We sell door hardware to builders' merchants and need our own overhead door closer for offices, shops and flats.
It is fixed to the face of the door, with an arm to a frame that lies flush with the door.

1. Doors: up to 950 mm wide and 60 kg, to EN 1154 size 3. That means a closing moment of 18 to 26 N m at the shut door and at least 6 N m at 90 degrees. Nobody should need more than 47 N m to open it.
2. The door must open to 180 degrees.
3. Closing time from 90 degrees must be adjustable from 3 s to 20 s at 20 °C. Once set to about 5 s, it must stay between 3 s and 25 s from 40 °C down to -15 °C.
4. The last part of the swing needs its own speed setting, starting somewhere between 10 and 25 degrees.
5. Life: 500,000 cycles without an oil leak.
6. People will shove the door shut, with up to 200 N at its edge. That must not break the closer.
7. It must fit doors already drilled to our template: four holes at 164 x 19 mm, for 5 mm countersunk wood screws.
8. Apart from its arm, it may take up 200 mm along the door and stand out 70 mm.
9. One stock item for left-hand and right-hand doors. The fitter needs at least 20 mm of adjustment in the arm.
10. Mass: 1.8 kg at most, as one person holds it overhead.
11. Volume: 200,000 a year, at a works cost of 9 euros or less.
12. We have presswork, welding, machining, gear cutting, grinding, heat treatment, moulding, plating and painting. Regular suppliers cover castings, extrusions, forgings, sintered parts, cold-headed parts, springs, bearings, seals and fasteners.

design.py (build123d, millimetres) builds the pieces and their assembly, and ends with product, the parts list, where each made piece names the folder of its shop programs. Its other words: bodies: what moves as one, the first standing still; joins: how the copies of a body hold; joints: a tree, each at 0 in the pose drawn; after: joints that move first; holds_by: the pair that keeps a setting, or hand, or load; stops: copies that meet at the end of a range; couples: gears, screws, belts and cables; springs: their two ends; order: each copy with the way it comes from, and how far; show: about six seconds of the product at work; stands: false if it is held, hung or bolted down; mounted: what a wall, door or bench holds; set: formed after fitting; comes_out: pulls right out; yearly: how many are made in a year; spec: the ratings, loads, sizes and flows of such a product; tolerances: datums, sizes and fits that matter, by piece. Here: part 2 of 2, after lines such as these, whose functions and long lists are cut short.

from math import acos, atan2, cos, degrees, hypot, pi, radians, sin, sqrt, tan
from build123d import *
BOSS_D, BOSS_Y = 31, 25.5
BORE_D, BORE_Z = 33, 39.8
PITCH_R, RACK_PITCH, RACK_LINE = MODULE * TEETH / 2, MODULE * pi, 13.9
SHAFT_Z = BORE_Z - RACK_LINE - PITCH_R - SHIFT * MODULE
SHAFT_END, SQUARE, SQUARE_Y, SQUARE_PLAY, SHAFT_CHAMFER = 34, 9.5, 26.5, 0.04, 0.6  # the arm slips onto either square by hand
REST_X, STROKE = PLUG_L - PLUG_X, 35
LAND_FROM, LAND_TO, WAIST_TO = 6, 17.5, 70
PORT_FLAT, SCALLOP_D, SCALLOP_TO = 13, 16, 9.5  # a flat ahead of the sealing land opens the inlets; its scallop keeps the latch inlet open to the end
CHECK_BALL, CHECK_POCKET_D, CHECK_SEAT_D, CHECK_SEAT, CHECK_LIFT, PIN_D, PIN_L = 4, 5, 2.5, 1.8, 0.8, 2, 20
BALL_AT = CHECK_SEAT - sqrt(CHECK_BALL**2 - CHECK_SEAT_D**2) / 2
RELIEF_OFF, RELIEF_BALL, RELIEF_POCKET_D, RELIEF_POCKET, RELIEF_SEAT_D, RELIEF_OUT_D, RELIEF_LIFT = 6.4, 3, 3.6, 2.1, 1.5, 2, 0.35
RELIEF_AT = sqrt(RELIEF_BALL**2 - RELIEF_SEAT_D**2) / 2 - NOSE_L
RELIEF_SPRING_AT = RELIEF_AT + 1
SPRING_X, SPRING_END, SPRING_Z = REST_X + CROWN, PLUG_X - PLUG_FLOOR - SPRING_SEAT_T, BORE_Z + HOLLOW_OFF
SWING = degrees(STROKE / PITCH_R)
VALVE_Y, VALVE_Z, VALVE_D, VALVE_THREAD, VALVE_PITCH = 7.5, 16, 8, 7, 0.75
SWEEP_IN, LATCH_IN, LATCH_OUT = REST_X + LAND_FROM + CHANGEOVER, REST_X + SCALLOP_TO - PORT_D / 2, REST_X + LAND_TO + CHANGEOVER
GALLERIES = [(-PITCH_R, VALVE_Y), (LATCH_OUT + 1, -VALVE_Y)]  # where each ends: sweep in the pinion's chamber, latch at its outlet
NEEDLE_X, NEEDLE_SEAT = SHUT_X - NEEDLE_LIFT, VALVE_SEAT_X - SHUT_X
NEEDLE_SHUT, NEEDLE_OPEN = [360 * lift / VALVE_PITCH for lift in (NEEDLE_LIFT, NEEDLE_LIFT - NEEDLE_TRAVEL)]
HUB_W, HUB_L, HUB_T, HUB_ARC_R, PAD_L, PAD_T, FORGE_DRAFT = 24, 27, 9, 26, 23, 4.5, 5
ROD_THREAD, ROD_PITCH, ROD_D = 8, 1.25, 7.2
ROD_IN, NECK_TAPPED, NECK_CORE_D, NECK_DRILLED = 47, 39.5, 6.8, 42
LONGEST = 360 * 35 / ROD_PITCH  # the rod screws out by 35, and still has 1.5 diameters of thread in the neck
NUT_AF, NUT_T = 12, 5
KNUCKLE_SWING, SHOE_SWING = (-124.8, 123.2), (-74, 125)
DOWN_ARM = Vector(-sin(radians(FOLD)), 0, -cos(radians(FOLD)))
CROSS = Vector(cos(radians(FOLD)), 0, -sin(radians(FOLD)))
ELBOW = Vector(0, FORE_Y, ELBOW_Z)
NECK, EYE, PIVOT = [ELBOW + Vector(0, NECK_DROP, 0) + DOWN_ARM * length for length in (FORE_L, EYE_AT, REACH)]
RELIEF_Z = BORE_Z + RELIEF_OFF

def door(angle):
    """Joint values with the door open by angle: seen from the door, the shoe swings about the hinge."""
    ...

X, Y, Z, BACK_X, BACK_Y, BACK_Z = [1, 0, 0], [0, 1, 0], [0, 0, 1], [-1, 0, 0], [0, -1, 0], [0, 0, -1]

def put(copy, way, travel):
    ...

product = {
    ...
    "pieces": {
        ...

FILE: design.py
        "Lock washer": {"bought": "conical lock washer DIN 6796 M6", "material": "spring steel", "finish": "zinc steel"},
    },

    "bodies": {
        "body": [],
        "shaft": ["Pinion-1", "Arm screw-1", "Lock washer-1"],
        "arm": ["Main arm-1", "Elbow rivet-1", "Elbow washer-1"],
        "piston": ["Piston-1", "Ball pin-1", "Relief seat-1", "Relief spring-1"],
        "relief ball": ["Relief ball-1"],
        "check ball": ["Check ball-1"],
        "sweep needle": ["Speed needle-1", "Needle seal-1"],
        "latch needle": ["Speed needle-2", "Needle seal-2"],
        "forearm": ["Forearm-1"],
        "rod": ["Rod-1"],
        "nut": ["Lock nut-1"],
        "knuckle": ["Knuckle-1", "Knuckle rivet-1"],
        "shoe": ["Shoe-1", "Shoe rivet-1", "Wave washer-1"],
    },
    "joins": [
        ["Needle bearing-1", "Body-1", "press"], ["Needle bearing-2", "Bearing plug-1", "press"],
        *[[f"Gallery ball-{n}", "Body-1", "press"] for n in (1, 2, 3)],
        *[[plug, "Body-1", "glue"] for plug in ("End plug-1", "End plug-2", "Bearing plug-1")],  # oil-proof thread locker on the screwed plugs
        ["Ball pin-1", "Piston-1", "press"], ["Relief seat-1", "Piston-1", "press"],
        ["Shaft cap-1", "Bearing plug-1", "snap"],  # it pulls off by hand; on a door of the other hand it snaps onto the front boss
        ["Elbow rivet-1", "Main arm-1", "stake"], ["Knuckle rivet-1", "Knuckle-1", "stake"], ["Shoe rivet-1", "Shoe-1", "stake"],
    ],
    "joints": [
        {"name": "arm", "type": "hinge", "on": "body", "moves": "shaft", "at": [0, 0, SHAFT_Z], "axis": Y, "range": [0, SWING]},
        # Until the fitter puts the arm screw in, the arm only sits on its square
        {"name": "hub", "type": "slide", "on": "shaft", "moves": "arm", "at": [0, -SQUARE_Y, SHAFT_Z], "axis": BACK_Y, "range": [0, HUB_T], "comes_out": True},
        {"name": "piston", "type": "slide", "on": "body", "moves": "piston", "at": [REST_X, 0, BORE_Z], "axis": X, "range": [0, STROKE]},
        {"name": "check", "type": "slide", "on": "piston", "moves": "check ball", "at": [REST_X + BALL_AT, 0, BORE_Z], "axis": BACK_X, "range": [0, CHECK_LIFT], "holds_by": "load"},
        {"name": "relief", "type": "slide", "on": "piston", "moves": "relief ball", "at": [REST_X + RELIEF_AT, 0, RELIEF_Z], "axis": X, "range": [0, RELIEF_LIFT], "holds_by": "load"},
        *[{"name": name, "type": "screw", "on": "body", "moves": f"{name} needle", "at": [NEEDLE_X, y, VALVE_Z], "axis": X, "pitch": VALVE_PITCH,
           "range": [NEEDLE_OPEN, NEEDLE_SHUT], "holds_by": [f"Needle seal-{n}", "Body-1"]} for n, name, (_, y) in zip((1, 2), ("sweep", "latch"), GALLERIES)],
        {"name": "elbow", "type": "hinge", "on": "arm", "moves": "forearm", "at": ELBOW, "axis": Y, "holds_by": "load"},
        {"name": "length", "type": "screw", "on": "forearm", "moves": "rod", "at": NECK, "axis": DOWN_ARM, "pitch": ROD_PITCH, "range": [0, 360 * ((ROD_IN + NUT_T) / ROD_PITCH + 1)],
         "after": {"nut": 180, "elbow": 60}, "comes_out": True, "holds_by": ["Lock nut-1", "Forearm-1"]},
        {"name": "nut", "type": "screw", "on": "rod", "moves": "nut", "at": NECK, "axis": DOWN_ARM, "pitch": ROD_PITCH, "range": [-LONGEST, 180],
         "after": {"length": LONGEST, "elbow": 60}},  # it follows the neck, and backs off as far as the thread's run-out
        {"name": "knuckle", "type": "hinge", "on": "rod", "moves": "knuckle", "at": EYE, "axis": CROSS, "range": KNUCKLE_SWING, "after": {"elbow": 60}, "holds_by": "load"},
        {"name": "shoe", "type": "hinge", "on": "knuckle", "moves": "shoe", "at": PIVOT, "axis": Y, "range": SHOE_SWING, "holds_by": ["Wave washer-1", "Knuckle-1"]},
    ],
    "stops": [
        {"joint": "hub", "at": 0, "between": ["Main arm-1", "Pinion-1"]},
        {"joint": "piston", "at": 0, "between": ["Piston-1", "End plug-1"]},
        {"joint": "piston", "at": STROKE, "between": ["Piston-1", "End plug-2"]},
        {"joint": "check", "at": 0, "between": ["Check ball-1", "Piston-1"]},
        {"joint": "check", "at": CHECK_LIFT, "between": ["Check ball-1", "Ball pin-1"]},
        {"joint": "relief", "at": 0, "between": ["Relief ball-1", "Relief seat-1"]},
        *[{"joint": name, "at": end, "between": [f"Speed needle-{n}", "Body-1"]} for n, name in ((1, "sweep"), (2, "latch")) for end in (NEEDLE_OPEN, NEEDLE_SHUT)],
        *[{"joint": "knuckle", "at": end, "between": ["Shoe-1", "Rod-1"]} for end in KNUCKLE_SWING],
        *[{"joint": "shoe", "at": end, "between": ["Shoe-1", other]} for end, other in zip(SHOE_SWING, ("Rod-1", "Knuckle rivet-1"))],
    ],
    "couples": [{"follows": "piston", "drive": "arm", "ratio": radians(PITCH_R), "between": ["Piston-1", "Pinion-1"]}],
    "springs": [
        *[{"copy": copy, "from": ["piston", [SPRING_X, 0, SPRING_Z]], "to": ["body", [SPRING_END, 0, SPRING_Z]]} for copy in ("Outer spring-1", "Inner spring-1")],
        {"copy": "Relief spring-1", "from": ["relief ball", [REST_X + RELIEF_SPRING_AT, 0, RELIEF_Z]], "to": ["piston", [REST_X + RELIEF_POCKET, 0, RELIEF_Z]]},
    ],

    "order": [
        {"put": ["Body-1"]},
        put([f"Gallery ball-{n}" for n in (1, 2, 3)], BACK_Z, 10),
        put("Shaft seal-1", Y, 60),
        put("Needle bearing-1", Y, 60),
        put("Thrust washer-1", Y, 60),
        {"group": "piston", "steps": [{"put": ["Piston-1"]}, put("Check ball-1", BACK_X, 15), put("Ball pin-1", Y, 20),
                                      put("Relief spring-1", BACK_X, 15), put("Relief ball-1", BACK_X, 10), put("Relief seat-1", BACK_X, 10)]},
        put("@piston", X, 150),
        {"group": "head plug", "steps": [{"put": ["End plug-1"]}, put("End plug seal-1", X, 15)]},
        put("@head plug", BACK_X, 30),
        put("Pinion-1", Y, 70),
        put("Thrust washer-2", Y, 30),
        {"group": "bearing plug", "steps": [{"put": ["Bearing plug-1"]}, put("Shaft seal-2", BACK_Y, 20), put("Needle bearing-2", BACK_Y, 20), put("Bearing plug seal-1", BACK_Y, 15)]},
        put("@bearing plug", Y, 30),
        put("Outer spring-1", X, 140),
        put("Inner spring-1", X, 140),
        {"group": "spring plug", "steps": [{"put": ["End plug-2"]}, put("End plug seal-2", BACK_X, 15), put("Spring seat-1", BACK_X, 15)]},  # grease holds the seat in the cup
        put("@spring plug", X, 45),  # a press holds the springs down while the plug is screwed in
        # The body is filled through the needle holes with about 60 ml of closer fluid (ISO VG 32, viscosity index 300), with a bubble left for expansion; the oil isn't drawn
        *[step for n in (1, 2) for step in (
            {"group": f"needle {n}", "steps": [{"put": [f"Speed needle-{n}"]}, put(f"Needle seal-{n}", BACK_X, 10)]}, put(f"@needle {n}", BACK_X, 55))],
        {"group": "linkage", "steps": [
            {"put": ["Shoe-1"]}, put("Knuckle-1", -DOWN_ARM, 30), put("Wave washer-1", Z, 20), put("Shoe rivet-1", BACK_Y, 25),
            put("Rod-1", -DOWN_ARM, 20), put("Knuckle rivet-1", -CROSS, 15),
            put("Lock nut-1", -DOWN_ARM, 60), put("Forearm-1", -DOWN_ARM, 55), put("Elbow washer-1", Y, 10), put("Main arm-1", Y, 20), put("Elbow rivet-1", BACK_Y, 25)]},
        put("@linkage", BACK_Y, 20),
        put("Lock washer-1", Y, 10),
        put("Arm screw-1", Y, 20),
        put("Shaft cap-1", Y, 25),
    ],
    "show": [{"move": door(0), "seconds": 0.8}, *[{"move": door(angle), "seconds": seconds, "steady": True} for angle, seconds in (
        (15, 0.3), (45, 0.3), (90, 0.4), (135, 0.4), (180, 0.4), (135, 0.5), (90, 0.6), (45, 0.7), (15, 0.7), (0, 1))]],
    # The piston seals by its fit alone, so the cylinder is fine-bored
    "tolerances": {"Body": {"features": [{"at": [0, 0, BORE_Z], "d": BORE_D, "size": "H6"}]}},
    "stands": False,
    "mounted": ["Body-1"],  # four screws hold it to the door; two more hold the shoe to the frame, which moves as seen from the door
    "spec": {
        "grams": 1540,
        "work": [{"drive": "arm", "by": "arm", "out": "piston", "travel": STROKE}],
        "loads": [{"joint": "arm", "newton_metres": 42}, {"in": "Body-1", "bar": 70}],  # a door forced shut, with the relief valve at full flow
        # From the head chamber past each needle: to the latch outlet with the door shut, and to the pinion's chamber with it open
        "flows": [{"of": "oil", "bar": 70, "in": [REST_X + LAND_FROM / 2, 0, BORE_Z - (BORE_D / 2 + PORT_FLAT) / 2], "out": out,
                   "open": {**at, name: NEEDLE_OPEN}, "shut": {**at, name: NEEDLE_SHUT}}
                  for name, at, out in (("latch", {}, [LATCH_OUT, -VALVE_Y, BORE_Z - BORE_D / 2]), ("sweep", {"arm": SWING / 2, "piston": STROKE / 2}, [-BOSS_D / 2, VALVE_Y, VALVE_Z]))],
    },
}
